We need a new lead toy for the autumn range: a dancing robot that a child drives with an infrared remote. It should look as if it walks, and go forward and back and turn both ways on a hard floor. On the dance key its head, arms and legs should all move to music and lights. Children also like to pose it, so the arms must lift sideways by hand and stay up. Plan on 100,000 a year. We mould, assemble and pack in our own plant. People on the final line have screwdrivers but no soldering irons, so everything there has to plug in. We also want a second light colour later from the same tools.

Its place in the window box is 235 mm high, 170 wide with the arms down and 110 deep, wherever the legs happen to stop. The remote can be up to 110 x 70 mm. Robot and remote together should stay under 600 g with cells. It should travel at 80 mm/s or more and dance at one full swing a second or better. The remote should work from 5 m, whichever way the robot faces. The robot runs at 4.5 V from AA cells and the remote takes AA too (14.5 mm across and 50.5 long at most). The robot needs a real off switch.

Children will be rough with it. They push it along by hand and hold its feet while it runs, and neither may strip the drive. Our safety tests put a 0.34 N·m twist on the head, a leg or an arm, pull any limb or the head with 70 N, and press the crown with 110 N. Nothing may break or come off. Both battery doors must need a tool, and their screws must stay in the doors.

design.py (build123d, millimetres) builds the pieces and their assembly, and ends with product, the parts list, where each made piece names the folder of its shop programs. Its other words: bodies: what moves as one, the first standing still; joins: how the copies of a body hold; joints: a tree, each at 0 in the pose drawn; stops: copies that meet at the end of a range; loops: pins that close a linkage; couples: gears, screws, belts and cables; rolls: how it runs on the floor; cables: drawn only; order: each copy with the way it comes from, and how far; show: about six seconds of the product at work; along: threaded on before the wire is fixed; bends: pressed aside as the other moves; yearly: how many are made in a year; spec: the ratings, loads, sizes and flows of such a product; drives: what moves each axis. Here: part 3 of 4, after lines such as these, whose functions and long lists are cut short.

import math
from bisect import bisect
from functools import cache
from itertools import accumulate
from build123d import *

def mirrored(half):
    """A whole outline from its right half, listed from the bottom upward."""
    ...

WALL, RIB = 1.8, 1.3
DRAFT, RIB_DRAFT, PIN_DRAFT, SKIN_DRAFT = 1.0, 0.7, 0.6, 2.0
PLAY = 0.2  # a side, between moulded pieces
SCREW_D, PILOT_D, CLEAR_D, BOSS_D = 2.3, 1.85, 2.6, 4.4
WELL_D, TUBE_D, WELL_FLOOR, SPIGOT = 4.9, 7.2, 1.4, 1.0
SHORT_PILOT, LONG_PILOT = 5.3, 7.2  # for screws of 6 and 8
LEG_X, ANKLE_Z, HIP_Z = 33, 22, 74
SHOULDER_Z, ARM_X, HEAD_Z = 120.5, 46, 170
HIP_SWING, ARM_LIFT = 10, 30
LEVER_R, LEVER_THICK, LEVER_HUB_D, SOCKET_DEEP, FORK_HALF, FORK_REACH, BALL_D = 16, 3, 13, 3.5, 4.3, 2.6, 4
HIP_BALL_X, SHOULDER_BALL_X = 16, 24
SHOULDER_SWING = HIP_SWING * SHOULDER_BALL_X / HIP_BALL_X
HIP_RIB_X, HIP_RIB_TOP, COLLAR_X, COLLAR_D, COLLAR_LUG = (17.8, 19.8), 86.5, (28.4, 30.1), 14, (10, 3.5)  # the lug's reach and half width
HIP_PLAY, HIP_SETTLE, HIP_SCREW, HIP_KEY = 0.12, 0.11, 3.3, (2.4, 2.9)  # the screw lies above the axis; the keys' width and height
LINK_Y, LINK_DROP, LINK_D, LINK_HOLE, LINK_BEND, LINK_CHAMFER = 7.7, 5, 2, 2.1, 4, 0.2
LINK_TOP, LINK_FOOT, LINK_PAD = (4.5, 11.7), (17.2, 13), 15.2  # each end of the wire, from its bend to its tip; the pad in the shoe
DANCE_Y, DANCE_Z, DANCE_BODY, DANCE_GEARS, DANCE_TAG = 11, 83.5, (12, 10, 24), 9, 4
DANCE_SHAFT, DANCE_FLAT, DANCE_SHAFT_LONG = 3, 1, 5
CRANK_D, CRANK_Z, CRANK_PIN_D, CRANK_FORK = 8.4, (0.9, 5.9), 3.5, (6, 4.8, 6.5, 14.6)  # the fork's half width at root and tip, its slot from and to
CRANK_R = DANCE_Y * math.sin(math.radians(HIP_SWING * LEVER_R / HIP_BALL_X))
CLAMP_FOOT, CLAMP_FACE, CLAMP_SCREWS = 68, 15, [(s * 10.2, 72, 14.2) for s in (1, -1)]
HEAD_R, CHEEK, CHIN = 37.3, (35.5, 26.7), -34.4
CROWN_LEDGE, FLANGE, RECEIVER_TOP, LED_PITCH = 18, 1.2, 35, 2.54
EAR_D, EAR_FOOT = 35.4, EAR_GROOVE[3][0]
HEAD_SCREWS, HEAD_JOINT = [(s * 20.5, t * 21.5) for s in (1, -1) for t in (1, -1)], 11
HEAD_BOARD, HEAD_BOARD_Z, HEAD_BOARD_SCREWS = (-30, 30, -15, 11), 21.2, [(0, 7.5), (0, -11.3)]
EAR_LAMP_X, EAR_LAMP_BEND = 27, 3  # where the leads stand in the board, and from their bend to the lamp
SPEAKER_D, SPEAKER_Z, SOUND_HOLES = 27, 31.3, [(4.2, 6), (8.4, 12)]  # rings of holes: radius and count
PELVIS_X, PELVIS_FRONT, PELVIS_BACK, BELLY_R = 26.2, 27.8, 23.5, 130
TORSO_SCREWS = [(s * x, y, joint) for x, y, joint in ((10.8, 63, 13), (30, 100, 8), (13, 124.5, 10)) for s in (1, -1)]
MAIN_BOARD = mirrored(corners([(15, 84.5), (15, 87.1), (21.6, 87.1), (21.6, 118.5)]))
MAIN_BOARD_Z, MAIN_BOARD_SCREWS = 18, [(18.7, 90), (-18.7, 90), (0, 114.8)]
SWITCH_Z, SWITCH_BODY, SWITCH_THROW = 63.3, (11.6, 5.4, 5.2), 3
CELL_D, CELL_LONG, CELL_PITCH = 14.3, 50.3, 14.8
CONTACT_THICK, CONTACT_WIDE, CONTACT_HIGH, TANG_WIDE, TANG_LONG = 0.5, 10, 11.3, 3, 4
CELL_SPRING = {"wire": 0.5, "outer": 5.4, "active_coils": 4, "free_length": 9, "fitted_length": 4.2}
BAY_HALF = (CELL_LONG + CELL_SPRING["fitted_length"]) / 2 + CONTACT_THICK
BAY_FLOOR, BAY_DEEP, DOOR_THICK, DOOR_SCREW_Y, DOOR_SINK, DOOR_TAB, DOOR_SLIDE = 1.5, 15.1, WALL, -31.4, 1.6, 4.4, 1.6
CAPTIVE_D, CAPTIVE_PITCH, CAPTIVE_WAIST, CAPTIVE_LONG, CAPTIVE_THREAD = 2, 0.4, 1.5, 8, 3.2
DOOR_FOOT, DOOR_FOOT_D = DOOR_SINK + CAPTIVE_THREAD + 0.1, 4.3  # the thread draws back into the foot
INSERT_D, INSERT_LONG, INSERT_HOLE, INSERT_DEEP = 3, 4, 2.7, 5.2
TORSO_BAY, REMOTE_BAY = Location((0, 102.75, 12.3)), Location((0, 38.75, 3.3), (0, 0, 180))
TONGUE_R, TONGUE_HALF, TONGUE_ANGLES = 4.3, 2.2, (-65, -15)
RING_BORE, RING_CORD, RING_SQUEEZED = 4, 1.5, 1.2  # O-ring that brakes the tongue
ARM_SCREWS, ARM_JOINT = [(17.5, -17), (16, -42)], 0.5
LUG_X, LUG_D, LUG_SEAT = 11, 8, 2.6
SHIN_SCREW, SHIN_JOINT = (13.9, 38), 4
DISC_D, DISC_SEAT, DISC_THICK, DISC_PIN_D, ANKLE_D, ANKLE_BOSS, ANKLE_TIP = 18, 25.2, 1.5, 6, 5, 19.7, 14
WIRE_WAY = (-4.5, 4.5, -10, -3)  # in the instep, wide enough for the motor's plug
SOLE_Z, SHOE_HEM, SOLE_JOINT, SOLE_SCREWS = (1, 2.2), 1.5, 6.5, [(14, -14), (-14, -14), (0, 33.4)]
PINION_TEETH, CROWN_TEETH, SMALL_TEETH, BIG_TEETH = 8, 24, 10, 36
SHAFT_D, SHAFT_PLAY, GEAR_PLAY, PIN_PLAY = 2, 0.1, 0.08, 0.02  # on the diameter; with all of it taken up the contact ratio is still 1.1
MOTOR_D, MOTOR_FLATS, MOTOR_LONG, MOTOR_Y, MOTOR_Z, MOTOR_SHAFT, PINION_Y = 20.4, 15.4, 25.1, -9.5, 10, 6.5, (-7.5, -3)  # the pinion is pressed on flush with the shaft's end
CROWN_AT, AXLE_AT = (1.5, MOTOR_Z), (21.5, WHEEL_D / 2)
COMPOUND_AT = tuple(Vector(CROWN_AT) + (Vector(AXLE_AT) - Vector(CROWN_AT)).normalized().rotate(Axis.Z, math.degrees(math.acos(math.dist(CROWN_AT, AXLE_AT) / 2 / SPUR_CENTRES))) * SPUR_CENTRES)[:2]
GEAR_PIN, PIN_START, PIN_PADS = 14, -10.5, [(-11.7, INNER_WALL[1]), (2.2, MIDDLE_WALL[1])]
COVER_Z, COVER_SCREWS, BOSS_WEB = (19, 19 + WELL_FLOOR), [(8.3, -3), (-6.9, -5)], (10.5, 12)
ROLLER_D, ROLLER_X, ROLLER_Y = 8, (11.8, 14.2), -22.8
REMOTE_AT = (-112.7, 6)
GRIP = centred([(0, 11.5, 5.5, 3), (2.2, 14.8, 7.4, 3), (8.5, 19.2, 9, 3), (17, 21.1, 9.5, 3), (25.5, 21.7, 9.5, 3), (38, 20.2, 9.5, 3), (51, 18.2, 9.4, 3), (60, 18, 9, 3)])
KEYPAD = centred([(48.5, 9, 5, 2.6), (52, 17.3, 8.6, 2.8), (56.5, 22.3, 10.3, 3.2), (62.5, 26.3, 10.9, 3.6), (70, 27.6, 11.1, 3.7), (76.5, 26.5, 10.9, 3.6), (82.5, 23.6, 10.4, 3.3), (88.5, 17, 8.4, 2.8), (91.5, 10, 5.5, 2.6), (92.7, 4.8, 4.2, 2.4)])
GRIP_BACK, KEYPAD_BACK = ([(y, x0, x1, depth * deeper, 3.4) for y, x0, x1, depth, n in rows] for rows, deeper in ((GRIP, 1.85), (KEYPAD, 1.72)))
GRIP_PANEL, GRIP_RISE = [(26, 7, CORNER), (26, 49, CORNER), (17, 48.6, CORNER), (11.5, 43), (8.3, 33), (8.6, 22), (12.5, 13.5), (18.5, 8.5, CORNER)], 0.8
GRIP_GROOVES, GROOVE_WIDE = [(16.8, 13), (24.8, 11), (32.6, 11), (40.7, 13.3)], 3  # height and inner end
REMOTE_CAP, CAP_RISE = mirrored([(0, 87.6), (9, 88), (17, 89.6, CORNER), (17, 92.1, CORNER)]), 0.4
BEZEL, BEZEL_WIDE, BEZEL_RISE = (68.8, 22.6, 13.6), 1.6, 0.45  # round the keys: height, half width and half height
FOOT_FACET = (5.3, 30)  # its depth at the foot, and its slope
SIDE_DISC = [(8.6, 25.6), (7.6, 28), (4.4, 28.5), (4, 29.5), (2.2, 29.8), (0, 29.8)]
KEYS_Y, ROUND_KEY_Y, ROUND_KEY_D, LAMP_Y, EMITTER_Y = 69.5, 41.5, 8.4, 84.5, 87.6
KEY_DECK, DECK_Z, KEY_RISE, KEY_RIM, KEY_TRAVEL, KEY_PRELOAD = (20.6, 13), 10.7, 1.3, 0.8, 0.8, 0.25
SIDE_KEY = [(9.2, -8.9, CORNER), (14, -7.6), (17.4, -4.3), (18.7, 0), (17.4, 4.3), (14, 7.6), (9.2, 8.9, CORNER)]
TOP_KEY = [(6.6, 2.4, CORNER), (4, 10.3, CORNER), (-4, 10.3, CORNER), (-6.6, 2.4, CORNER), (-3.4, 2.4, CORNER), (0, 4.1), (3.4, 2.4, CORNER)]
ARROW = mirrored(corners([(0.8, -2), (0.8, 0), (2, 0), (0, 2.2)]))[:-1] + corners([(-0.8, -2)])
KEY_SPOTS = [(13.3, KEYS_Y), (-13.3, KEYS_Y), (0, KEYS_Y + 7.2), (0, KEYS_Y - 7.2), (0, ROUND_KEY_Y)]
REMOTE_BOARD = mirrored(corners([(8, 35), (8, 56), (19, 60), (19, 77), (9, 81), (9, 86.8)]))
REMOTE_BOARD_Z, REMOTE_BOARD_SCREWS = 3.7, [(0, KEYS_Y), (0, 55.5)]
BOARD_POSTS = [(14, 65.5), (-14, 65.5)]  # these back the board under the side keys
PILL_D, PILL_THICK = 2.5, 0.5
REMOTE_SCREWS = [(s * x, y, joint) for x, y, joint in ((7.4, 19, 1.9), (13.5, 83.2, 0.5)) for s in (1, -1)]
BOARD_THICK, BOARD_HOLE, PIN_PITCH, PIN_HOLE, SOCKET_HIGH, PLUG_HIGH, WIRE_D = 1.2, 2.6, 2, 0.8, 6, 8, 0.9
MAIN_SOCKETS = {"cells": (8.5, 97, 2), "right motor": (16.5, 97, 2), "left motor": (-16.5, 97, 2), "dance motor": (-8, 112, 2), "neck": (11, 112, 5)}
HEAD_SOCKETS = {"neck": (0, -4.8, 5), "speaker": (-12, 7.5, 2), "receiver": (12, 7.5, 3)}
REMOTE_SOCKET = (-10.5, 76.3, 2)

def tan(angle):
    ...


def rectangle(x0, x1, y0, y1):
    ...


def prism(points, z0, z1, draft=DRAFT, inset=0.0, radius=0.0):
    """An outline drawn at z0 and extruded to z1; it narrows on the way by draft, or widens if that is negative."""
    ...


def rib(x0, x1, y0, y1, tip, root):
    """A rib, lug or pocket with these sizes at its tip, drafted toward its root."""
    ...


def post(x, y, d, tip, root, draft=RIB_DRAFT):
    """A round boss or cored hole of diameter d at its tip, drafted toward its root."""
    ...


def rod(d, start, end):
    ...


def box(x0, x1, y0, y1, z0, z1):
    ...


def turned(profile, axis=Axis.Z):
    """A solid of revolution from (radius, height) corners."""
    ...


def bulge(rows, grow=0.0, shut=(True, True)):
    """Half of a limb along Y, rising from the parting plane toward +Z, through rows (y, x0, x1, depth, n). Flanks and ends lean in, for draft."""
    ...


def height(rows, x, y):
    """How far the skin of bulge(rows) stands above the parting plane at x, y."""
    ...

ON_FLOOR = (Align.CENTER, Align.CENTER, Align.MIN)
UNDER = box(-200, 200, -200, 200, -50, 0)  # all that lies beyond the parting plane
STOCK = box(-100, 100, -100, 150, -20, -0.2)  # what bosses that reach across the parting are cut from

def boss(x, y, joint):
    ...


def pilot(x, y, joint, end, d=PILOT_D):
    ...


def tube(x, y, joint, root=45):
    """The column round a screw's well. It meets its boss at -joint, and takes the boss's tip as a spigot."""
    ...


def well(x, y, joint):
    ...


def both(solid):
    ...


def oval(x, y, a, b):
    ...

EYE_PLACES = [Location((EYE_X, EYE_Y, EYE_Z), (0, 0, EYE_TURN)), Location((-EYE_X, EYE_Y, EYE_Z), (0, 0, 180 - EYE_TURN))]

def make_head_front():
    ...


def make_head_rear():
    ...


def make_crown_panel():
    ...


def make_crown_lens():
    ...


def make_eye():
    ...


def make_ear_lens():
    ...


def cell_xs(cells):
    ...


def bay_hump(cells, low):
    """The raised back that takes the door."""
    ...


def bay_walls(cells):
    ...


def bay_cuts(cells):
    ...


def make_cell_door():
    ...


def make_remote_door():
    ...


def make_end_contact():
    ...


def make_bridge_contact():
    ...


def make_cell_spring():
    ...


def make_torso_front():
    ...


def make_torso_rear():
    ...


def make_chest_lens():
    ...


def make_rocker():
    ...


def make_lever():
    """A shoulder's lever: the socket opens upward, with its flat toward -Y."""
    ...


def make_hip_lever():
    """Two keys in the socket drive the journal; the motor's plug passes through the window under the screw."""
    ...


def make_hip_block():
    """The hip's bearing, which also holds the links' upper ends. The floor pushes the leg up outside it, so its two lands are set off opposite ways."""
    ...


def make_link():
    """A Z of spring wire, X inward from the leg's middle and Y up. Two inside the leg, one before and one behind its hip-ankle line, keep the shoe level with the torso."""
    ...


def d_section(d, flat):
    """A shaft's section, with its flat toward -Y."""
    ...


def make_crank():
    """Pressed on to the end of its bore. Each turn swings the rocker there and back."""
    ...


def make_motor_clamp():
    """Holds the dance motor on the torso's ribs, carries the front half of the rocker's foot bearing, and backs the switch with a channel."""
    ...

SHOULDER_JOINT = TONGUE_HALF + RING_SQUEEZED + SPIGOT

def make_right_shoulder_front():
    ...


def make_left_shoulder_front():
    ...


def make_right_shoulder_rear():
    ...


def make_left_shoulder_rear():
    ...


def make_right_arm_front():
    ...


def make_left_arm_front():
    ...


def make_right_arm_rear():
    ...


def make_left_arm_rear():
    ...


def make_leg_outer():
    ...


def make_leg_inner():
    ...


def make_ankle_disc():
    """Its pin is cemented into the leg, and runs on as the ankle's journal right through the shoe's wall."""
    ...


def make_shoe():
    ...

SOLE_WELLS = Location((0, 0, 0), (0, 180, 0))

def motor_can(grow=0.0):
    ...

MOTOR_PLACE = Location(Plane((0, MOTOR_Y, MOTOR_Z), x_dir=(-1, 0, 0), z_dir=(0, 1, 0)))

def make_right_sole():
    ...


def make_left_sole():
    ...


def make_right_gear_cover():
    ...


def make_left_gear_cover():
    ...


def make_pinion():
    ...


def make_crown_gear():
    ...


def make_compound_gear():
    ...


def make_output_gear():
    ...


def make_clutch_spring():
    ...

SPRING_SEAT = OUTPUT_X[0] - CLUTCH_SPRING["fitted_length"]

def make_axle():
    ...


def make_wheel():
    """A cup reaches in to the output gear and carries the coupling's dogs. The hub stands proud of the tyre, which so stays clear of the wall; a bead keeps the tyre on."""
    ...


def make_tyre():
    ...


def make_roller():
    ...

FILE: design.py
# ---------------------------------------------------------------- remote
KEY_PLACES = [Location((0, KEYS_Y), (0, 0, turn)) for turn in (0, 180)]
KEY_FEET = [DECK_Z - WALL - 0.05 - FLANGE] * 4 + [height(GRIP, ROUND_KEY_D / 2 + 1, ROUND_KEY_Y) - WALL - 0.05 - FLANGE]


def remote_room(front, wall=WALL):
    with BuildPart() as room:
        add(bulge(GRIP if front else GRIP_BACK, -wall, (True, False)))
        add(bulge(KEYPAD if front else KEYPAD_BACK, -wall))
        if front:  # the flat that the keys' rims bear on
            add(prism(oval(0, KEYS_Y, *KEY_DECK), DECK_Z - (WALL + wall) / 2, 5.5, -22, wall / 6))
            add(box(-40, 40, 0, 100, DECK_Z - (WALL + wall) / 2, 20), mode=Mode.SUBTRACT)
        add(UNDER)
    return room.part


def emitter_seat(grow=0.0):
    y = EMITTER_Y
    return turned([(0, y - 0.1), (3.1 + grow, y - 0.05), (3.1 + grow, y + 1.1), (2.55 + grow, y + 1.15), (2.55 + grow, y + 7), (0, y + 7)], Axis.Y)


def remote_half(front, inside, outside=()):
    grip, keypad = (GRIP, KEYPAD) if front else (GRIP_BACK, KEYPAD_BACK)
    with BuildPart() as hollow:
        add(remote_room(front))
        add([*inside, rib(-4.4, 4.4, EMITTER_Y + 0.2, 95, 0, 20)], mode=Mode.SUBTRACT)
    with BuildPart() as ribbed:
        add(prism(GRIP_PANEL, 20, -1, -RIB_DRAFT))
        add([prism(rectangle(x, 30, y - GROOVE_WIDE / 2, y + GROOVE_WIDE / 2), -2, 21, -RIB_DRAFT, 0.15, 1.3) for y, x in GRIP_GROOVES], mode=Mode.SUBTRACT)
    with BuildPart() as half:
        add(bulge(grip))
        add(both(bulge(grip, GRIP_RISE) & ribbed.part))
        add(bulge(keypad))
        add(bulge(keypad, CAP_RISE) & prism(REMOTE_CAP, 20, -1, -RIB_DRAFT))
        add(both(Pos(0, KEYS_Y + 0.5) * turned([(0, SIDE_DISC[0][1]), *SIDE_DISC], Axis.X)))
        add([*outside, STOCK])
        add(hollow.part, mode=Mode.SUBTRACT)
        add(emitter_seat(), mode=Mode.SUBTRACT)
    return half.part


def make_remote_front():
    screws = [*REMOTE_SCREWS, *((x, y, REMOTE_BOARD_Z) for x, y in REMOTE_BOARD_SCREWS)]
    with BuildPart() as front:
        bezel = prism(oval(0, *BEZEL), 13, 5, -DRAFT) - prism(oval(0, *BEZEL), 4, 14, -DRAFT, BEZEL_WIDE)
        add(remote_half(True, [boss(*screw) for screw in screws], [bulge(KEYPAD, BEZEL_RISE) & bezel]))
        add(Location((0, 0, FOOT_FACET[0]), (FOOT_FACET[1], 0, 0)) * box(-20, 20, -3, 9, 0, 5), mode=Mode.SUBTRACT)
        add([at * prism(key, 8, 13, -DRAFT, -PLAY) for key in (SIDE_KEY, TOP_KEY) for at in KEY_PLACES], mode=Mode.SUBTRACT)
        add([post(0, ROUND_KEY_Y, ROUND_KEY_D + 2 * PLAY, 7, 12), post(0, LAMP_Y, 3.2, 7, 13)], mode=Mode.SUBTRACT)
        add([pilot(x, y, joint, joint + SHORT_PILOT) for x, y, joint in screws], mode=Mode.SUBTRACT)
    return front.part


def make_remote_rear():
    with BuildPart() as rear:
        posts = [post(x, y, 3, BOARD_THICK - REMOTE_BOARD_Z + 0.05, REMOTE_BAY.position.Z - 0.5) for x, y in BOARD_POSTS]
        add(remote_half(False, [*(REMOTE_BAY * part for part in bay_walls(2)), *(tube(*screw) for screw in REMOTE_SCREWS), *posts, *both(rib(15, 25, 42, 55, 0.3, 20))], [REMOTE_BAY * bay_hump(2, 2)]))
        add(REMOTE_BAY * bay_cuts(2), mode=Mode.SUBTRACT)
        add([well(*screw) for screw in REMOTE_SCREWS], mode=Mode.SUBTRACT)
    return rear.part


def key(outline, arrow_at, turn):
    top = DECK_Z + KEY_RISE - KEY_FEET[0]
    with BuildPart() as cap:
        add(prism(outline, 0.5, top))
        chamfer(cap.edges().group_by(Axis.Z)[-1], 0.35)
        add(prism(outline, 0, FLANGE, DRAFT, -KEY_RIM))
        add(Location(arrow_at, (0, 0, turn)) * prism(ARROW, top - 0.3, top + 1, -DRAFT), mode=Mode.SUBTRACT)
    return cap.part


def make_side_key():
    return key(SIDE_KEY, (KEY_SPOTS[0][0], 0), -90)


def make_top_key():
    return key(TOP_KEY, (0, KEY_SPOTS[2][1] - KEYS_Y), 0)


def make_round_key():
    r, top = ROUND_KEY_D / 2, FLANGE + WALL + 1
    with BuildPart() as cap:
        with BuildSketch(Plane.XZ):
            Polygon((0, 0), (r + KEY_RIM, 0), (r + KEY_RIM, FLANGE), (r, FLANGE), (r - 0.05, top - 0.5), (r - 0.6, top), (0, top + 0.1), align=None)
        revolve(axis=Axis.Z)
    return cap.part


MAT_THICK, DOME_R, PILL_Z = 0.9, 3.6, KEY_TRAVEL + KEY_PRELOAD


def dome_top(foot):
    return foot - REMOTE_BOARD_Z + KEY_PRELOAD


def dome_room(top):
    """The stub under the dome ends in the pill, which meets the board's pads at the end of the key's travel."""
    r, back = PILL_D / 2, PILL_Z + PILL_THICK
    roof = max(top - 1.6, back + 0.1)
    return turned([(0, -0.5), (DOME_R - 0.6, -0.5), (DOME_R - 0.7, MAT_THICK), (r + 0.35, roof), (r + 0.05, roof), (r, back), (0, back)])

def make_key_mat():
    with BuildPart() as mat:
        with BuildSketch():
            Polygon(*[p[:2] for p in mirrored([(5, 36.8), (5, 58), (18, 64.5), (18, 74), (5, 74), (5, 81.2)])], align=None)
            with Locations(*REMOTE_BOARD_SCREWS):
                Circle(BOSS_D / 2 + 0.1, mode=Mode.SUBTRACT)
        extrude(amount=MAT_THICK)
        for spot, foot in zip(KEY_SPOTS, KEY_FEET):
            top = dome_top(foot)
            add(Pos(spot) * turned([(0, 0.4), (DOME_R + 0.1, 0.4), (DOME_R + 0.1, MAT_THICK + 0.1), (2.2, top - 1), (2.1, top), (0, top)]))
            add(Pos(spot) * dome_room(top), mode=Mode.SUBTRACT)
    return mat.part


# ---------------------------------------------------------------- boards
def pins_of(x, y, count):
    return [(x + (k - (count - 1) / 2) * PIN_PITCH, y) for k in range(count)]


def board(outline, screws, leads):
    with BuildPart() as card:
        with BuildSketch() as plan:
            Polygon(*[p[:2] for p in outline], align=None)
            fillet(plan.vertices(), 1)
            with Locations(*screws):
                Circle(BOARD_HOLE / 2, mode=Mode.SUBTRACT)
            with Locations(*leads):
                Circle(PIN_HOLE / 2, mode=Mode.SUBTRACT)
        extrude(amount=BOARD_THICK)
    return card.part


def make_main_board():
    return board(MAIN_BOARD, MAIN_BOARD_SCREWS, [pin for socket in MAIN_SOCKETS.values() for pin in pins_of(*socket)])


EAR_LEADS = [[(s * EAR_LAMP_X, t * LED_PITCH / 2) for t in (-1, 1)] for s in (1, -1)]


def make_head_board():
    return board(rectangle(*HEAD_BOARD), HEAD_BOARD_SCREWS, [*(pin for socket in HEAD_SOCKETS.values() for pin in pins_of(*socket)), *EAR_LEADS[0], *EAR_LEADS[1]])


REMOTE_LEADS = {"D1": [(s * LED_PITCH / 2, LAMP_Y - 2.8) for s in (-1, 1)], "D2": [(s * LED_PITCH / 2, LAMP_Y) for s in (-1, 1)]}


def make_remote_board():
    return board(REMOTE_BOARD, REMOTE_BOARD_SCREWS, [*REMOTE_LEADS["D1"], *REMOTE_LEADS["D2"], *pins_of(*REMOTE_SOCKET)])


# ---------------------------------------------------------------- bought parts
def screw(long):
    head = 1.9 * SCREW_D / 2
    with BuildPart() as part:
        add(turned([(0, -long), (0.25, -long), (SCREW_D / 2, 0.8 * SCREW_D - long), (SCREW_D / 2, 0), (head, 0), (head, 1.1), (1.45, 1.9), (0, 1.9)]))
        with Locations((0, 0, 1.9)):
            Box(2.2, 0.5, 2, mode=Mode.SUBTRACT)
            Box(0.5, 2.2, 2, mode=Mode.SUBTRACT)
    return part.part


def make_screw():
    return screw(8)


def make_short_screw():
    return screw(6)


def make_door_screw():
    r, waist, thread = CAPTIVE_D / 2, CAPTIVE_WAIST / 2, CAPTIVE_THREAD - CAPTIVE_LONG
    with BuildPart() as part:
        add(turned([(0, -CAPTIVE_LONG), (r - 0.2, -CAPTIVE_LONG), (r, 0.2 - CAPTIVE_LONG), (r, thread), (waist, thread), (waist, 0), (2 * r, 0), (2 * r, 1), (1.3, 1.6), (0, 1.6)]))
        with Locations((0, 0, 1.6)):
            Box(2, 0.5, 1.8, mode=Mode.SUBTRACT)
            Box(0.5, 2, 1.8, mode=Mode.SUBTRACT)
    return part.part


def make_door_insert():
    with BuildPart() as insert:
        Cylinder(INSERT_D / 2, INSERT_LONG, align=(Align.CENTER, Align.CENTER, Align.MAX))
        Hole(CAPTIVE_D / 2)
    return insert.part


def make_key_pill():
    with BuildPart() as pill:
        Cylinder(PILL_D / 2, PILL_THICK, align=ON_FLOOR)
    return pill.part


def make_friction_ring():
    with BuildPart() as ring:
        Torus((RING_BORE + RING_CORD) / 2, RING_CORD / 2)
    return ring.part


def make_gear_pin():
    with BuildPart() as pin:
        Cylinder(SHAFT_D / 2, GEAR_PIN, align=ON_FLOOR)
        chamfer(pin.edges().filter_by(GeomType.CIRCLE), 0.2)
    return pin.part


def make_cell():
    with BuildPart() as cell:
        Cylinder(CELL_D / 2, CELL_LONG - 1.2, align=ON_FLOOR)
        chamfer(cell.edges().filter_by(GeomType.CIRCLE), 0.5, 0.4)
        Cylinder(2.55, CELL_LONG, align=ON_FLOOR)
    return cell.part


MOTOR_TAG = (2.6, 3.5 - MOTOR_LONG)


def make_motor():
    with BuildPart() as motor:
        add(motor_can())
        chamfer(motor.edges().group_by(Axis.Z)[0], 0.6)
        add([post(0, 0, 6.15, 0, 1.6, 0), post(0, 0, 6.15, -MOTOR_LONG, -MOTOR_LONG - 2.1, 0)])
        add([post(s * 6.2, 0, 2, 1, -1, 0) for s in (1, -1)], mode=Mode.SUBTRACT)  # M2 holes, unused
        with Locations(*[(s * MOTOR_TAG[0], MOTOR_FLATS / 2, MOTOR_TAG[1]) for s in (1, -1)]):
            Box(1.5, 1.2, 2)
        with Locations((0, MOTOR_FLATS / 2, MOTOR_TAG[1])):  # capacitor between the tags
            Box(2.6, 2, 1.6)
        add(post(0, 0, SHAFT_D + 0.06, 2, -MOTOR_LONG, 0), mode=Mode.SUBTRACT)
    return motor.part


def make_motor_shaft():
    with BuildPart() as shaft:
        add(post(0, 0, SHAFT_D, 0.1 - MOTOR_LONG, MOTOR_SHAFT, 0))
        chamfer(shaft.edges().sort_by(Axis.Z)[-1], 0.2)
    return shaft.part


def make_dance_motor():
    wide, deep, long = DANCE_BODY
    with BuildPart() as motor:
        with BuildSketch():
            Circle(wide / 2)
            Rectangle(2 * wide, deep, mode=Mode.INTERSECT)
        extrude(amount=-long)
        Box(wide, deep, DANCE_GEARS, align=(Align.CENTER, Align.CENTER, Align.MAX))
        Cylinder(2, 0.7, align=ON_FLOOR)
        with Locations(*[(s * DANCE_TAG, 0, -long) for s in (1, -1)]):
            Box(0.4, 1.5, 3)
        add(post(0, 0, DANCE_SHAFT + 0.06, 1, -DANCE_GEARS + 1, 0), mode=Mode.SUBTRACT)
    return motor.part


def make_dance_shaft():
    with BuildPart() as shaft:
        extrude(d_section(DANCE_SHAFT, DANCE_FLAT), DANCE_SHAFT_LONG)
        add(post(0, 0, DANCE_SHAFT, CRANK_Z[0] - 0.1, 1.1 - DANCE_GEARS, 0))
    return shaft.part


def make_speaker():
    r = SPEAKER_D / 2
    with BuildPart() as speaker:
        add(turned([(0, -0.6), (r - 2, -1), (r - 1.5, 0), (r, 0), (r, -2), (8, -3), (7, -5), (0, -5)]))
        with Locations(*[(s * 2, -9.5, -3) for s in (1, -1)]):
            Box(1.6, 2.4, 1.4)
    return speaker.part


def make_receiver():
    with BuildPart() as receiver:
        Box(6, 7, 3, align=ON_FLOOR)
        with Locations((0, 0, 2)):
            Sphere(2.2)
        with GridLocations(LED_PITCH, 1, 3, 1):
            Box(0.5, 0.4, 3, align=(Align.CENTER, Align.CENTER, Align.MAX))
    return receiver.part


def make_switch():
    wide, high, deep = SWITCH_BODY
    with BuildPart() as switch:
        Box(wide, high, deep, align=(Align.CENTER, Align.CENTER, Align.MAX))
        with Locations((0, 0, -deep)), GridLocations(3, 1, 3, 1):
            Box(0.5, 1.5, 5)
        Box(3 + SWITCH_THROW, 3.1, 2, mode=Mode.SUBTRACT)
        with Locations((0, 0, -1.6)):
            Box(5 + SWITCH_THROW, 4.1, 1.3, mode=Mode.SUBTRACT)
    return switch.part


def make_switch_knob():
    with BuildPart() as knob:
        with Locations((0, 0, -1.6)):
            Box(5, 4, 1.2)
            Box(3, 3, 7.5, align=ON_FLOOR)
    return knob.part


def socket(count):
    """JST PH top-entry header, with the slot that keys its plug."""
    wide = (count - 1) * PIN_PITCH + 3.9
    with BuildPart() as header:
        Box(wide, 4.5, SOCKET_HIGH, align=ON_FLOOR)
        with Locations((0, 0, 1.6)):
            Box(wide - 1, 3.5, SOCKET_HIGH, align=ON_FLOOR, mode=Mode.SUBTRACT)
        with Locations((0, 2, 2.4)):
            Box(1.2, 1, SOCKET_HIGH, align=ON_FLOOR, mode=Mode.SUBTRACT)
        add([post(x, y, 0.7, -2.4, 0.5, 0) for x, y in pins_of(0, 0, count)])
    return header.part


def plug(count):
    wide = (count - 1) * PIN_PITCH + 3.9
    with BuildPart() as housing:
        with Locations((0, 0, 1.6)):
            Box(wide - 0.98, 3.52, PLUG_HIGH - 1.6, align=ON_FLOOR)
        with Locations((0, 0, SOCKET_HIGH + 0.6)):
            Box(wide, 4.5, PLUG_HIGH - SOCKET_HIGH - 0.6, align=ON_FLOOR)
        with Locations((0, 1.9, 2.6)):
            Box(1, 0.6, 4.5, align=ON_FLOOR)
    return housing.part


def make_socket():
    return socket(2)


def make_plug():
    return plug(2)


def make_receiver_socket():
    return socket(3)


def make_receiver_plug():
    return plug(3)


def make_neck_socket():
    return socket(5)


def make_neck_plug():
    return plug(5)


def led(d, long):
    with BuildPart() as lamp:
        Cylinder(d / 2, long, align=ON_FLOOR)
        fillet(lamp.edges().sort_by(Axis.Z)[-1], d / 2 - 0.1)
        Cylinder(d / 2 + 0.4, 1, align=ON_FLOOR)
    return lamp.part


LAMP_Z = 6


def make_lamp():
    with BuildPart() as lamp:
        add(led(3, 5.2))
        add([post(s * LED_PITCH / 2, 0, 0.7, REMOTE_BOARD_Z - BOARD_THICK - LAMP_Z - 0.6, 0.5, 0) for s in (1, -1)])
    return lamp.part


def bent_led(d, long, bend, reach):
    """Its leads are bent at bend behind it, and reach along Y into the board."""
    with BuildPart() as lamp:
        add(led(d, long))
        for x in (LED_PITCH / 2, -LED_PITCH / 2):
            add([post(x, 0, 0.5, -bend, 0.5, 0), rod(0.7, (x, 0.35, -bend), (x, -reach, -bend))])
    return lamp.part


def make_emitter():
    return bent_led(5, 8.6, EMITTER_Y - REMOTE_LEADS["D1"][0][1], REMOTE_BOARD_Z + 0.5)


def make_ear_lamp():
    return bent_led(3, 5.2, EAR_LAMP_BEND, HEAD_BOARD_Z + 0.7)


# ---------------------------------------------------------------- places
SIDES = {"right": 1, "left": -1}
FRONT = Location(Plane.XZ)
REAR = Rot(0, 0, 180) * FRONT
OVER = Rot(180, 0, 0)
HEAD, REMOTE = Pos(0, 0, HEAD_Z), Pos(*REMOTE_AT)
BAYS = [(REAR * TORSO_BAY, 3), (REMOTE * REAR * REMOTE_BAY, 2)]
LEVER_END = LEVER_THICK / 2 - SOCKET_DEEP - WELL_FLOOR


def across(way, x, y=0.0, z=0.0, turn=90.0):
    """At x, y, z with Z along way * x; Y stands up unless it is turned from +y toward +z by another angle."""
    return Pos(x, y, z) * Rot(0, 0, 90 * way) * FRONT * Rot(0, 0, way * (turn - 90))


def meshing(angle, first, teeth, second, its_teeth):
    """Where a tooth of the second gear points when one of the first points to angle."""
    line = math.degrees(math.atan2(second[1] - first[1], second[0] - first[0]))
    return line + 180 + 180 / its_teeth - (angle - line) * teeth / its_teeth


CROWN_ANGLE = 180
COMPOUND_ANGLE = meshing(CROWN_ANGLE, CROWN_AT, SMALL_TEETH, COMPOUND_AT, BIG_TEETH)
OUTPUT_ANGLE = meshing(COMPOUND_ANGLE, COMPOUND_AT, SMALL_TEETH, AXLE_AT, BIG_TEETH)


def on_shaft(at, angle, along=0.0):
    return [across(s, s * (LEG_X + along), *at, angle + 90) for s in SIDES.values()]


def bay_end(bay, x, end, inward, z):
    return bay * Location(Plane((x, end * (BAY_HALF - inward), z), x_dir=(end, 0, 0), z_dir=(0, -end, 0)))


def minus_ends(inward):
    return [bay_end(bay, x, (-1, 1)[k % 2], inward, CELL_D / 2 + 0.02) for bay, cells in BAYS for k, x in enumerate(cell_xs(cells))]


def in_wells(frame, screws):
    return [frame * Pos(x, y, WELL_FLOOR - joint) for x, y, joint in screws]


def under_board(frame, top, spots):
    return [frame * Pos(*spot[:2], top - BOARD_THICK) * OVER for spot in spots]


def sockets(count):
    boards = ((FRONT, MAIN_BOARD_Z, MAIN_SOCKETS.values()), (HEAD * FRONT, HEAD_BOARD_Z, HEAD_SOCKETS.values()), (REMOTE * FRONT, REMOTE_BOARD_Z, [REMOTE_SOCKET]))
    return [at for frame, top, spots in boards for at in under_board(frame, top, [spot for spot in spots if spot[2] == count])]


ARMS = [Pos(s * ARM_X, 0, SHOULDER_Z) for s in SIDES.values()]
FEET = [Pos(s * LEG_X, 0, 0) for s in SIDES.values()]
LEGS_OUT, LEGS_IN = ([across(s * way, s * LEG_X) for s in SIDES.values()] for way in (1, -1))
DANCE_PLACE = Location((0, -DANCE_Y, DANCE_Z), (0, 0, 180))
LINK_YS = {"link": -LINK_Y, "rear link": LINK_Y}
SWITCH_PLACE = REAR * Pos(0, SWITCH_Z, PELVIS_BACK - WALL)

if __name__ == "__main__":
    long_screw, short_screw, friction_ring, gear_pin, cell, cell_spring = make_screw(), make_short_screw(), make_friction_ring(), make_gear_pin(), make_cell(), make_cell_spring()
    eye, ear_lens, lever, link, leg_outer, leg_inner, ankle_disc = make_eye(), make_ear_lens(), make_lever(), make_link(), make_leg_outer(), make_leg_inner(), make_ankle_disc()
    shoe, motor, motor_shaft, pinion, crown_gear, compound_gear = make_shoe(), make_motor(), make_motor_shaft(), make_pinion(), make_crown_gear(), make_compound_gear()
    output_gear, clutch_spring, axle, wheel, tyre, roller = make_output_gear(), make_clutch_spring(), make_axle(), make_wheel(), make_tyre(), make_roller()
    end_contact, bridge_contact, two_pin_socket, two_pin_plug, side_key, top_key = make_end_contact(), make_bridge_contact(), make_socket(), make_plug(), make_side_key(), make_top_key()
    hip_block, hip_lever, door_screw, door_insert, key_pill, ear_lamp = make_hip_block(), make_hip_lever(), make_door_screw(), make_door_insert(), make_key_pill(), make_ear_lamp()
    neck_socket, neck_plug = make_neck_socket(), make_neck_plug()
    (torso_bay, _), (remote_bay, _) = BAYS
    assembly = Compound(children=[
        FRONT * make_torso_front(),  # Torso front-1
        REAR * make_torso_rear(),  # Torso rear-1
        FRONT * make_chest_lens(),  # Chest lens-1
        *[at * long_screw for at in in_wells(REAR, TORSO_SCREWS)],  # Torso screw
        FRONT * Pos(0, 0, MAIN_BOARD_Z - BOARD_THICK) * make_main_board(),  # Main board-1
        *[at * short_screw for at in under_board(FRONT, MAIN_BOARD_Z, MAIN_BOARD_SCREWS) + under_board(HEAD * FRONT, HEAD_BOARD_Z, HEAD_BOARD_SCREWS)],  # Board screw
        *[at * two_pin_socket for at in sockets(2)],  # Socket
        *[at * two_pin_plug for at in sockets(2)],  # Plug
        sockets(3)[0] * make_receiver_socket(),  # Receiver socket-1
        sockets(3)[0] * make_receiver_plug(),  # Receiver plug-1
        *[at * neck_socket for at in sockets(5)],  # Neck socket
        *[at * neck_plug for at in sockets(5)],  # Neck plug
        SWITCH_PLACE * make_switch(),  # Switch-1
        SWITCH_PLACE * Pos(-SWITCH_THROW / 2, 0, 0) * make_switch_knob(),  # Switch knob-1
        *[bay_end(bay, x * CELL_PITCH, end, 0, 0) * end_contact for bay, x, end in ((torso_bay, -1, -1), (torso_bay, 1, 1), (remote_bay, -0.5, -1), (remote_bay, 0.5, -1))],  # End contact
        *[bay_end(bay, x * CELL_PITCH, end, 0, 0) * bridge_contact for bay, x, end in ((torso_bay, -0.5, 1), (torso_bay, 0.5, -1), (remote_bay, 0, 1))],  # Bridge contact
        *[at * cell_spring for at in minus_ends(CONTACT_THICK)],  # Cell spring
        *[at * cell for at in minus_ends(CONTACT_THICK + CELL_SPRING["fitted_length"])],  # Cell
        torso_bay * Pos(0, 0, BAY_DEEP) * make_cell_door(),  # Cell door-1
        *[bay * Pos(0, DOOR_SCREW_Y, BAY_DEEP - DOOR_SINK + WELL_FLOOR) * door_screw for bay, cells in BAYS],  # Door screw
        *[bay * Pos(0, DOOR_SCREW_Y, BAY_DEEP - DOOR_FOOT) * door_insert for bay, cells in BAYS],  # Door insert
        DANCE_PLACE * make_dance_motor(),  # Dance motor-1
        DANCE_PLACE * make_dance_shaft(),  # Dance shaft-1
        DANCE_PLACE * make_crank(),  # Crank-1
        FRONT * make_motor_clamp(),  # Motor clamp-1
        *[FRONT * Pos(x, y, seat - WELL_FLOOR) * OVER * long_screw for x, y, seat in CLAMP_SCREWS],  # Clamp screw
        FRONT * make_rocker(),  # Rocker-1
        *[leg * Pos(0, HIP_Z) * hip_block for leg in LEGS_IN],  # Hip block
        *[across(s, s * (HIP_BALL_X + LEVER_END), 0, HIP_Z) * hip_lever for s in SIDES.values()],  # Hip lever
        *[across(-s, s * (HIP_BALL_X + LEVER_END), 0, HIP_Z + HIP_SCREW) * long_screw for s in SIDES.values()],  # Hip screw
        *[across(s, s * (SHOULDER_BALL_X + LEVER_END), 0, SHOULDER_Z, 270) * lever for s in SIDES.values()],  # Lever
        *[across(-s, s * (SHOULDER_BALL_X + LEVER_END), 0, SHOULDER_Z) * short_screw for s in SIDES.values()],  # Lever screw
        HEAD * FRONT * make_head_front(),  # Head front-1
        HEAD * REAR * make_head_rear(),  # Head rear-1
        *[at * long_screw for at in in_wells(HEAD * REAR, [(*spot, HEAD_JOINT) for spot in HEAD_SCREWS])],  # Head screw
        HEAD * make_crown_panel(),  # Crown panel-1
        HEAD * make_crown_lens(),  # Crown lens-1
        HEAD * Pos(0, 0, RECEIVER_TOP - 3) * make_receiver(),  # Receiver-1
        *[HEAD * FRONT * at * eye for at in EYE_PLACES],  # Eye
        *[across(s, s * EAR_FOOT, 0, HEAD_Z) * ear_lens for s in SIDES.values()],  # Ear lens
        HEAD * FRONT * Pos(0, 0, HEAD_BOARD_Z - BOARD_THICK) * make_head_board(),  # Head board-1
        *[across(s, s * (EAR_LAMP_X + EAR_LAMP_BEND), 0, HEAD_Z, 0) * ear_lamp for s in SIDES.values()],  # Ear lamp
        HEAD * REAR * Pos(0, 0, SPEAKER_Z) * make_speaker(),  # Speaker-1
        ARMS[0] * FRONT * make_right_shoulder_front(),  # Right shoulder front-1
        ARMS[0] * REAR * make_right_shoulder_rear(),  # Right shoulder rear-1
        ARMS[1] * FRONT * make_left_shoulder_front(),  # Left shoulder front-1
        ARMS[1] * REAR * make_left_shoulder_rear(),  # Left shoulder rear-1
        *[at * long_screw for arm in ARMS for at in in_wells(arm * REAR, [(0, 0, -SHOULDER_JOINT)])],  # Shoulder screw
        *[arm * REAR * Pos(0, 0, TONGUE_HALF + RING_SQUEEZED / 2) * friction_ring for arm in ARMS],  # Friction ring
        ARMS[0] * FRONT * make_right_arm_front(),  # Right arm front-1
        ARMS[0] * REAR * make_right_arm_rear(),  # Right arm rear-1
        ARMS[1] * FRONT * make_left_arm_front(),  # Left arm front-1
        ARMS[1] * REAR * make_left_arm_rear(),  # Left arm rear-1
        *[at * long_screw for arm, s in zip(ARMS, SIDES.values()) for at in in_wells(arm * REAR, [(-s * x, y, ARM_JOINT) for x, y in ARM_SCREWS])],  # Arm screw
        *[at * leg_outer for at in LEGS_OUT],  # Leg outer
        *[at * leg_inner for at in LEGS_IN],  # Leg inner
        *[leg * Pos(s * LUG_X, HIP_Z, LUG_SEAT) * long_screw for leg in LEGS_OUT for s in (1, -1)],  # Thigh screw
        *[at * long_screw for leg in LEGS_IN for at in in_wells(leg, [(s * SHIN_SCREW[0], SHIN_SCREW[1], SHIN_JOINT) for s in (1, -1)])],  # Shin screw
        *[leg * Pos(0, ANKLE_Z, DISC_SEAT) * ankle_disc for pair in zip(LEGS_OUT, LEGS_IN) for leg in pair],  # Ankle disc
        *[Pos(s * LEG_X, y) * (REAR if s > 0 else FRONT) * link for s in SIDES.values() for y in LINK_YS.values()],  # Link
        *[at * shoe for at in FEET],  # Shoe
        FEET[0] * make_right_sole(),  # Right sole-1
        FEET[1] * make_left_sole(),  # Left sole-1
        *[at * long_screw for foot in FEET for at in in_wells(foot * SOLE_WELLS, [(*spot, SOLE_JOINT) for spot in SOLE_SCREWS])],  # Sole screw
        FEET[0] * make_right_gear_cover(),  # Right gear cover-1
        FEET[1] * make_left_gear_cover(),  # Left gear cover-1
        *[foot * Pos(s * x, y, COVER_Z[1]) * short_screw for foot, s in zip(FEET, SIDES.values()) for x, y in COVER_SCREWS],  # Cover screw
        *[foot * MOTOR_PLACE * motor for foot in FEET],  # Motor
        *[foot * MOTOR_PLACE * motor_shaft for foot in FEET],  # Motor shaft
        *[foot * MOTOR_PLACE * Location((0, 0, PINION_Y[0] - MOTOR_Y), (0, 0, 180 / PINION_TEETH)) * pinion for foot in FEET],  # Pinion
        *[at * crown_gear for at in on_shaft(CROWN_AT, CROWN_ANGLE)],  # Crown gear
        *[at * compound_gear for at in on_shaft(COMPOUND_AT, COMPOUND_ANGLE)],  # Compound gear
        *[at * gear_pin for at in on_shaft(CROWN_AT, 0, PIN_START) + on_shaft(COMPOUND_AT, 0, PIN_START)],  # Gear pin
        *[at * output_gear for at in on_shaft(AXLE_AT, OUTPUT_ANGLE)],  # Output gear
        *[at * clutch_spring for at in on_shaft(AXLE_AT, 0, SPRING_SEAT)],  # Clutch spring
        *[at * axle for at in on_shaft(AXLE_AT, 0)],  # Axle
        *[at * wheel for at in on_shaft(AXLE_AT, OUTPUT_ANGLE)],  # Wheel
        *[at * tyre for at in on_shaft(AXLE_AT, 0)],  # Tyre
        *[at * roller for at in on_shaft((ROLLER_Y, ROLLER_D / 2), 0)],  # Roller
        REMOTE * FRONT * make_remote_front(),  # Remote front-1
        REMOTE * REAR * make_remote_rear(),  # Remote rear-1
        *[at * short_screw for at in in_wells(REMOTE * REAR, REMOTE_SCREWS)],  # Remote screw
        remote_bay * Pos(0, 0, BAY_DEEP) * make_remote_door(),  # Remote door-1
        REMOTE * FRONT * Pos(0, 0, REMOTE_BOARD_Z - BOARD_THICK) * make_remote_board(),  # Remote board-1
        *[at * short_screw for at in under_board(REMOTE * FRONT, REMOTE_BOARD_Z, REMOTE_BOARD_SCREWS)],  # Remote board screw
        REMOTE * FRONT * Pos(0, 0, REMOTE_BOARD_Z) * make_key_mat(),  # Key mat-1
        *[REMOTE * FRONT * Pos(*spot, REMOTE_BOARD_Z + PILL_Z) * key_pill for spot in KEY_SPOTS],  # Key pill
        *[REMOTE * FRONT * at * Pos(0, 0, KEY_FEET[0]) * side_key for at in KEY_PLACES],  # Side key
        *[REMOTE * FRONT * at * Pos(0, 0, KEY_FEET[0]) * top_key for at in KEY_PLACES],  # Top key
        REMOTE * FRONT * Pos(0, ROUND_KEY_Y, KEY_FEET[-1]) * make_round_key(),  # Round key-1
        REMOTE * FRONT * Pos(0, LAMP_Y, LAMP_Z) * make_lamp(),  # Lamp-1
        REMOTE * FRONT * Location((0, EMITTER_Y, 0), (-90, 0, 0)) * make_emitter(),  # Emitter-1
    ])


# ---------------------------------------------------------------- product
X, Y, Z = (1, 0, 0), (0, 1, 0), (0, 0, 1)
WHITE, BLACK, GREY, BLUE, NATURAL = "#f1eef0 plastic", "#101012 plastic", "#8f9096 plastic", "#1226c4 plastic", "#f2eee0 plastic"
WIRE_BEND, MESH_ENTRY = 3.2, 2.8


def copies(name, *numbers):
    return [f"{name}-{n}" for n in numbers]


def ones(*names):
    return [f"{name}-1" for name in names]


def share(name, k, each):
    """The copies that the k-th side has, counted from 1."""
    return copies(name, *range(each * (k - 1) + 1, each * k + 1))


def way(direction, by):
    return [by * part for part in direction]


def put(names, direction=None, by=1, travel=40):
    step = {"put": [names] if isinstance(names, str) else names}
    return {**step, "from": way(direction, by), "travel": travel} if direction else step


def group(name, *steps):
    return {"group": name, "steps": list(steps)}


def hinge(name, on, moves, at, axis, **more):
    return {"name": name, "type": "hinge", "on": on, "moves": moves, "at": list(at), "axis": list(axis), **more}


def swing(ratio=1.0):
    return [-HIP_SWING * ratio, HIP_SWING * ratio]


def wire(colour, *runs):
    """A stranded wire along runs of (body, corner, corner, ...), with each corner rounded."""
    points, through = [(body, Vector(p)) for body, *spots in runs for p in spots], []
    ways = [(b - a).normalized() for (_, a), (_, b) in zip(points, points[1:])]
    for (body, p), before, after in zip(points, [ways[0], *ways], [*ways, ways[-1]]):
        back = WIRE_BEND * tan(before.get_angle(after) / 2)
        for at, along in [(p - before * back, before), (p + after * back, after)] if back > 0.4 else [(p, (before + after).normalized())]:
            through.append([body, [round(v, 2) for v in at], [round(v, 3) for v in along]])
    return {"d": WIRE_D, "finish": f"{colour} plastic", "through": through}


def plug_ends(socket, board_z=MAIN_BOARD_Z, origin=(0, 0, 0)):
    """Where the wires leave a plug on the back of a board."""
    return [tuple(Vector(x, PLUG_HIGH + BOARD_THICK - board_z, z) + Vector(origin)) for x, z in pins_of(*socket)]


MADE = {
    ("ABS", WHITE): ["Torso front", "Torso rear", "Cell door", "Head front", "Head rear", "Leg outer", "Remote front", "Remote rear", "Remote door",
                     *(f"{side} arm {half}" for side in ("Right", "Left") for half in ("front", "rear"))],
    ("PC", WHITE): ["Leg inner", *(f"{side} shoulder {half}" for side in ("Right", "Left") for half in ("front", "rear"))],
    ("ABS", BLACK): ["Crown panel", "Ankle disc", "Shoe", "Right sole", "Left sole", "Right gear cover", "Left gear cover", "Motor clamp"],
    ("ABS", GREY): ["Side key", "Top key", "Round key"],
    ("PC", BLUE): ["Chest lens", "Crown lens", "Eye", "Ear lens"],
    ("acetal (POM)", NATURAL): ["Rocker", "Lever", "Hip lever", "Hip block", "Roller", "Crown gear", "Output gear"],
    ("PA6", NATURAL): ["Pinion", "Compound gear", "Wheel", "Crank"],
    ("TPE", "black rubber"): ["Tyre"],
    ("silicone", "light grey rubber"): ["Key mat"],
    ("steel DC01", "nickel"): ["End contact", "Bridge contact"],
    ("spring steel", "nickel"): ["Cell spring"],
    ("spring steel", "blackened steel"): ["Link"],
    ("cold-heading steel C10C", "nickel"): ["Axle"],
    ("stainless steel 304", "stainless steel"): ["Clutch spring"],
    ("FR4", "green plastic"): ["Main board", "Head board", "Remote board"],
}
STANDARD = {
    "TAPPING 2.3x8": ["Torso screw", "Head screw", "Shoulder screw", "Arm screw", "Thigh screw", "Shin screw", "Sole screw", "Hip screw", "Clamp screw"],
    "TAPPING 2.3x6": ["Board screw", "Lever screw", "Cover screw", "Remote screw", "Remote board screw"],
    "INSERT M2x4": ["Door insert"],
    "ISO2338 2x14": ["Gear pin"],
    "ORING 4x1.5": ["Friction ring"],
}
# The motor's can is the catalogue's; its short knurled shaft and the tags on top are ordered so.
MOTOR_NAME = "brushed DC motor 20.4 x 15.4 x 25.1, 3 V, 3600 rpm, 0.53 A stalled, knurled shaft, with 100 nF capacitor"
DANCE_NAME = "gear motor N20 12 x 10, 100:1, 6 V, 130 rpm, 0.36 A stalled, D shaft 3 x 5"
SWITCH_NAME = "slide switch, 1 pole, 11.6 x 5.4 x 5.2, 3 mm throw, 6 V 2 A"
UNITS = {  # name, finish, material, grams
    "Cell": ("CELL AA", BLACK, "steel", 23),
    "Motor": (MOTOR_NAME, "zinc steel", "steel", 23.2),
    "Motor shaft": (MOTOR_NAME, "steel", "steel", 0.8),
    "Dance motor": (DANCE_NAME, "zinc steel", "steel", 9),
    "Dance shaft": (DANCE_NAME, "steel", "steel", 0.6),
    "Door screw": ("captive screw M2 x 8, pan head, cross recess, waisted shank", "zinc steel", "steel", 0.25),
    "Key pill": ("contact pill 2.5 x 0.5, conductive carbon silicone, 100 ohm", "black rubber", "silicone", 0.01),
    "Switch": (SWITCH_NAME, "nickel", "steel", 0.8),
    "Switch knob": (SWITCH_NAME, BLACK, "PA6", 0.1),
    "Speaker": ("speaker 27 mm, 8 ohm 0.5 W", BLACK, "steel", 5),
    "Receiver": ("infrared receiver VS1838B, 38 kHz, 2.7 to 5.5 V", BLACK, "epoxy", 0.4),
    "Socket": ("JST PH header B2B-PH-K, 2 A", NATURAL, "PA6", 0.15),
    "Plug": ("JST PH plug PHR-2, 2 A", NATURAL, "PA6", 0.15),
    "Receiver socket": ("JST PH header B3B-PH-K, 2 A", NATURAL, "PA6", 0.2),
    "Receiver plug": ("JST PH plug PHR-3, 2 A", NATURAL, "PA6", 0.2),
    "Neck socket": ("JST PH header B5B-PH-K, 2 A", NATURAL, "PA6", 0.3),
    "Neck plug": ("JST PH plug PHR-5, 2 A", NATURAL, "PA6", 0.3),
    "Ear lamp": ("blue LED 3 mm, 60 degrees, 20 mA", "clear", "epoxy", 0.2),
    "Lamp": ("red LED 3 mm, 2 V 20 mA", "#b0161c plastic", "epoxy", 0.15),
    "Emitter": ("infrared LED 5 mm, 940 nm, 1.3 V 100 mA", "clear", "epoxy", 0.3),
}
pieces = {name: {"folder": name.lower().replace(" ", "_"), "material": material, "finish": finish} for (material, finish), names in MADE.items() for name in names}
pieces |= {name: {**pieces[name], "set": True} for name in ("End contact", "Bridge contact")}
pieces |= {name: {"bought": bought} for bought, names in STANDARD.items() for name in names}
pieces |= {name: dict(zip(("bought", "finish", "material", "grams"), unit)) for name, unit in UNITS.items()}
pieces["Door screw"]["threads"] = [{"male": True, "d": CAPTIVE_D, "pitch": CAPTIVE_PITCH, "from": [0, 0, CAPTIVE_THREAD - CAPTIVE_LONG], "to": [0, 0, -CAPTIVE_LONG]}]

KEYS = [*copies("Side key", 1, 2), *copies("Top key", 1, 2), "Round key-1"]
PILLS = copies("Key pill", 1, 2, 3, 4, 5)
KEY_NAMES = ["right", "left", "forward", "back", "dance"]
REMOTE_COPIES = [*ones("Remote front", "Remote rear", "Remote door", "Remote board", "Key mat", "Lamp", "Emitter"), *copies("Remote screw", 1, 2, 3, 4), *copies("Remote board screw", 1, 2),
                 *copies("End contact", 3, 4), "Bridge contact-3", *copies("Cell spring", 4, 5), *copies("Cell", 4, 5), "Door screw-2", "Door insert-2", "Socket-6", "Plug-6", *PILLS]
bodies = {
    "torso": ones("Torso front", "Torso rear"),
    "head": [*ones("Rocker", "Head front", "Head rear", "Crown panel", "Crown lens", "Receiver", "Head board", "Speaker"), *copies("Head screw", 1, 2, 3, 4), *copies("Eye", 1, 2), *copies("Ear lens", 1, 2),
             *copies("Board screw", 4, 5), *copies("Ear lamp", 1, 2), "Socket-5", "Plug-5", *ones("Receiver socket", "Receiver plug"), "Neck socket-2", "Neck plug-2"],
    "crank": ones("Dance shaft", "Crank"),
    "switch knob": ones("Switch knob"),
    "remote": REMOTE_COPIES,
    **{f"{name} key": [copy] for name, copy in zip(KEY_NAMES, KEYS)},
}
joints = [
    hinge("dance", "torso", "crank", (0, -DANCE_Y, DANCE_Z), Z),
    hinge("neck", "torso", "head", (0, 0, HEAD_Z + CHIN), Z, range=swing(LEVER_R / HIP_BALL_X)),
    {"name": "switch", "type": "slide", "on": "torso", "moves": "switch knob", "at": [0, PELVIS_BACK, SWITCH_Z], "axis": way(X, -1), "range": [0, SWITCH_THROW], "holds_by": ones("Switch", "Switch knob")},
    {"name": "remote", "type": "slide", "on": "torso", "moves": "remote", "at": [*REMOTE_AT, 0], "axis": list(Y), "range": [0, 160], "loose": True},
    *({"name": f"{name} key", "type": "slide", "on": "remote", "moves": f"{name} key", "at": [REMOTE_AT[0] + x, REMOTE_AT[1] - DECK_Z + WALL / 2, z], "axis": list(Y), "range": [0, KEY_TRAVEL]}
      for name, (x, z) in zip(KEY_NAMES, KEY_SPOTS)),
]

joins = [
    *([f"Socket-{n}", f"{card} board-1", "solder"] for n, card in enumerate(["Main"] * 4 + ["Head", "Remote"], 1)),
    *([f"Plug-{n}", f"Socket-{n}", "press"] for n in range(1, 7)),  # each plug holds by its friction lock and pulls out by hand
    [*ones("Receiver socket", "Head board"), "solder"], [*ones("Receiver plug", "Receiver socket"), "press"],
    *(join for n, card in enumerate(("Main", "Head"), 1) for join in ([f"Neck socket-{n}", f"{card} board-1", "solder"], [f"Neck plug-{n}", f"Neck socket-{n}", "press"])),
    *(join for n in (1, 2) for join in ([f"Eye-{n}", "Head front-1", "glue"], [f"Ear lamp-{n}", "Head board-1", "solder"])),
    [*ones("Chest lens", "Torso front"), "glue"], [*ones("Crank", "Dance shaft"), "press"],
    ["Door insert-1", "Torso rear-1", "press"], ["Door insert-2", "Remote rear-1", "press"],  # set hot
    *(["Key mat-1", pill, "overmould"] for pill in PILLS),
    [*ones("Switch", "Torso rear"), "glue"], [*ones("Speaker", "Head rear"), "glue"], [*ones("Receiver", "Crown lens"), "glue"], [*ones("Crown lens", "Crown panel"), "glue"],
    [*ones("Lamp", "Remote board"), "solder"], [*ones("Emitter", "Remote board"), "solder"],
    *([contact_copy, "Torso rear-1", "stake"] for contact_copy in (*copies("End contact", 1, 2), *copies("Bridge contact", 1, 2))),
    *([contact_copy, "Remote rear-1", "stake"] for contact_copy in (*copies("End contact", 3, 4), "Bridge contact-3")),
]
SPRUNG = ["End contact-1", "Bridge contact-1", "Bridge contact-2", "End contact-3", "Bridge contact-3"]
joins += [[f"Cell spring-{n}", plate, "solder"] for n, plate in enumerate(SPRUNG, 1)]
couples, stops, limbs_built, cables = [], [], [], []
# The crank's pin swings the rocker, and with it the head, both legs and both arms
loops = [{"between": ["head", "crank"], "at": [0, -DANCE_Y - CRANK_R, DANCE_Z + CRANK_Z[1] + LEVER_THICK / 2], "axis": list(Z), "type": "slot", "along": list(Y)}]
# On 4.5 V the gear motor stalls at 0.054 N m, and gives 0.015 at 70 rpm; the dance takes about 0.012
drives = [{"joint": "dance", "by": ones("Dance motor", "Dance shaft"), "rated": 0.015, "peak": 0.054, "speed": 420}]

for k, (side, s) in enumerate(SIDES.items(), 1):
    x, hand = s * LEG_X, side.title()
    own = lambda *names: [f"{name}-{k}" for name in names]
    leg, foot, shoulder, arm = (f"{side} {part}" for part in ("leg", "foot", "shoulder", "arm"))
    bodies |= {
        leg: [*own("Leg outer", "Leg inner", "Hip lever", "Hip screw"), *share("Thigh screw", k, 2), *share("Shin screw", k, 2), *share("Ankle disc", k, 2)],
        **{f"{side} {name}": [copy] for name, copy in zip(LINK_YS, share("Link", k, 2))},
        foot: [*own("Shoe", "Motor"), *ones(f"{hand} sole", f"{hand} gear cover"), *share("Sole screw", k, 3), *share("Cover screw", k, 2), *copies("Gear pin", k, k + 2)],
        f"{side} rotor": own("Motor shaft", "Pinion"),
        f"{side} crown gear": own("Crown gear"),
        f"{side} compound gear": own("Compound gear"),
        # the output gear is free on the axle: its sprung dogs drive the wheel, and ratchet at 0.04 N m
        f"{side} wheel": own("Axle", "Clutch spring", "Output gear", "Wheel", "Tyre"),
        f"{side} roller": own("Roller"),
        shoulder: [*ones(f"{hand} shoulder front", f"{hand} shoulder rear"), *own("Shoulder screw", "Friction ring", "Lever", "Lever screw")],
        arm: [*ones(f"{hand} arm front", f"{hand} arm rear"), *share("Arm screw", k, 2)],
    }
    joints += [
        hinge(f"{side} hip", "torso", leg, (x, 0, HIP_Z), X, range=swing()),
        hinge(f"{side} ankle", leg, foot, (x, 0, ANKLE_Z), X, range=swing()),
        *(hinge(f"{side} {name}", "torso", f"{side} {name}", (s * (PELVIS_X - WALL), y, HIP_Z - LINK_DROP), X, range=swing()) for name, y in LINK_YS.items()),
        hinge(f"{side} wheel", foot, f"{side} wheel", (x, *AXLE_AT), X),
        hinge(f"{side} compound gear", foot, f"{side} compound gear", (x, *COMPOUND_AT), X),
        hinge(f"{side} crown gear", foot, f"{side} crown gear", (x, *CROWN_AT), X),
        hinge(f"{side} rotor", foot, f"{side} rotor", (x, MOTOR_Y, MOTOR_Z), Y),
        hinge(f"{side} roller", foot, f"{side} roller", (x + s * sum(ROLLER_X) / 2, ROLLER_Y, ROLLER_D / 2), X),
        hinge(f"{side} shoulder", "torso", shoulder, (s * COLLAR_X[1], 0, SHOULDER_Z), X, range=[-SHOULDER_SWING, SHOULDER_SWING]),
        hinge(f"{side} arm lift", shoulder, arm, (s * ARM_X, 0, SHOULDER_Z), way(Y, -s), range=[0, ARM_LIFT], holds_by=[f"Friction ring-{k}", f"{hand} arm rear-1"]),
    ]
    loops += [{"between": [f"{side} {name}", foot], "at": [x - s * (LINK_PAD + 1), y, ANKLE_Z - LINK_DROP], "axis": list(X)} for name, y in LINK_YS.items()]
    couples += [
        # each ball of the rocker slides in its lever's fork; the ratios are those at mid swing, and are 3% less at the ends
        {"follows": f"{side} hip", "drive": "neck", "ratio": -s * HIP_BALL_X / LEVER_R, "between": [*own("Hip lever"), "Rocker-1"]},
        {"follows": f"{side} shoulder", "drive": "neck", "ratio": s * SHOULDER_BALL_X / LEVER_R, "between": [*own("Lever"), "Rocker-1"]},
        {"follows": f"{side} compound gear", "drive": f"{side} wheel", "ratio": -BIG_TEETH / SMALL_TEETH, "between": own("Compound gear", "Output gear")},
        {"follows": f"{side} crown gear", "drive": f"{side} compound gear", "ratio": -BIG_TEETH / SMALL_TEETH, "between": own("Crown gear", "Compound gear")},
        {"follows": f"{side} rotor", "drive": f"{side} crown gear", "ratio": -s * CROWN_TEETH / PINION_TEETH, "between": own("Pinion", "Crown gear")},
    ]
    # 0.59 mN m at 2900 rpm through 38.9 : 1 at 65%; the coupling slips at the peak
    drives += [{"joint": f"{side} wheel", "by": own("Motor", "Motor shaft"), "rated": 0.015, "peak": 0.04, "speed": 450}]
    stops += [{"joint": f"{side} arm lift", "at": end, "between": ones(f"{hand} arm front", f"{hand} shoulder front")} for end in (0, ARM_LIFT)]
    joins += [[*pair, "press"] for pair in (own("Pinion", "Motor shaft"), own("Wheel", "Axle"), own("Tyre", "Wheel"))]
    joins += [[*pair, "glue"] for pair in zip(share("Ankle disc", k, 2), own("Leg outer", "Leg inner"))]
    limbs_built += [
        group(f"{side} rim", put(own("Wheel")), put(own("Tyre"), X, s, 15)),
        group(f"{side} axle", put(own("Axle")), *(put(own(name), X, s, 25) for name in ("Clutch spring", "Output gear")), put(f"@{side} rim", X, s, 20)),
        group(f"{side} crown", put(own("Gear pin")), put(own("Crown gear"), X, s, 20)),
        group(f"{side} compound", put(f"Gear pin-{k + 2}"), put(own("Compound gear"), X, s, 20)),
        group(f"{side} motor", put(own("Motor", "Motor shaft")), put(own("Pinion"), Y, 1, 12)),
        group(leg, put(f"{hand} sole-1"), put(f"@{side} crown", Z), {"put": [f"@{side} motor"], "path": [way(Y, -MESH_ENTRY), way(Z, 40)]},
              put(f"@{side} axle", Z), put(f"@{side} compound", Z), put(own("Roller"), Z),
              put(f"{hand} gear cover-1", Z), put(share("Cover screw", k, 2), Z, 1, 20), put(own("Shoe"), Z), put(share("Sole screw", k, 3), Z, -1, 20),
              put(share("Link", k, 2), X, -s, 30), put(own("Leg inner"), X, -s), put(own("Leg outer"), X, s), put(share("Thigh screw", k, 2), X, s, 25), put(share("Shin screw", k, 2), X, -s, 30),
              put(f"Ankle disc-{2 * k - 1}", X, s, 15), put(f"Ankle disc-{2 * k}", X, -s, 15), *(put(own(name), X, -s, 20) for name in ("Hip block", "Hip lever", "Hip screw"))),
        group(f"{side} forearm", put(f"{hand} arm front-1"), put(f"{hand} arm rear-1", Y, 1, 20), put(share("Arm screw", k, 2), Y, 1, 25)),
        group(arm, put(f"{hand} shoulder front-1"), put(f"@{side} forearm", Y, 1, 30), put(own("Friction ring"), Y, 1, 15), put(f"{hand} shoulder rear-1", Y, 1, 30),
              put(own("Shoulder screw"), Y, 1, 25), put(own("Lever"), X, -s, 15), put(own("Lever screw"), X, -s, 15)),
    ]
    # The motor's lead passes the hip lever's window and the hollow journal, and runs down the leg in a slack bow and over the gear cover.
    # Its plug goes through the shoe, the journal, the block and the lever as each of these is put on.
    for (x0, y0, z0), j, colour in zip(plug_ends(MAIN_SOCKETS[f"{side} motor"])[::s], (-1, 1), ("red", "black")):
        lane, y, low, tag, way_y = s * (10.2 + 0.6 * j), 0.6 * j, COVER_Z[1] + 1.1, x + s * j * MOTOR_TAG[0], sum(WIRE_WAY[2:]) / 2
        cables.append(wire(colour, ("torso", (x0, y0, z0), (x0, -5.5, z0), (lane, -5.5, 93 - y), (lane, -5.5, 86), (s * 9.2, y, 80), (s * 9.2, y, HIP_Z - 2)),
                           (leg, (s * HIP_BALL_X, y, HIP_Z - 2), (x + s * 5.5, y, HIP_Z - 2), (x + s * 5.5, y, 57), (tag, 5, 47)),
                           (foot, (tag, way_y, 38), (tag, way_y, low), (tag, -27.5, low), (tag, MOTOR_Y + MOTOR_TAG[1], MOTOR_Z + MOTOR_FLATS / 2 + 0.6))))
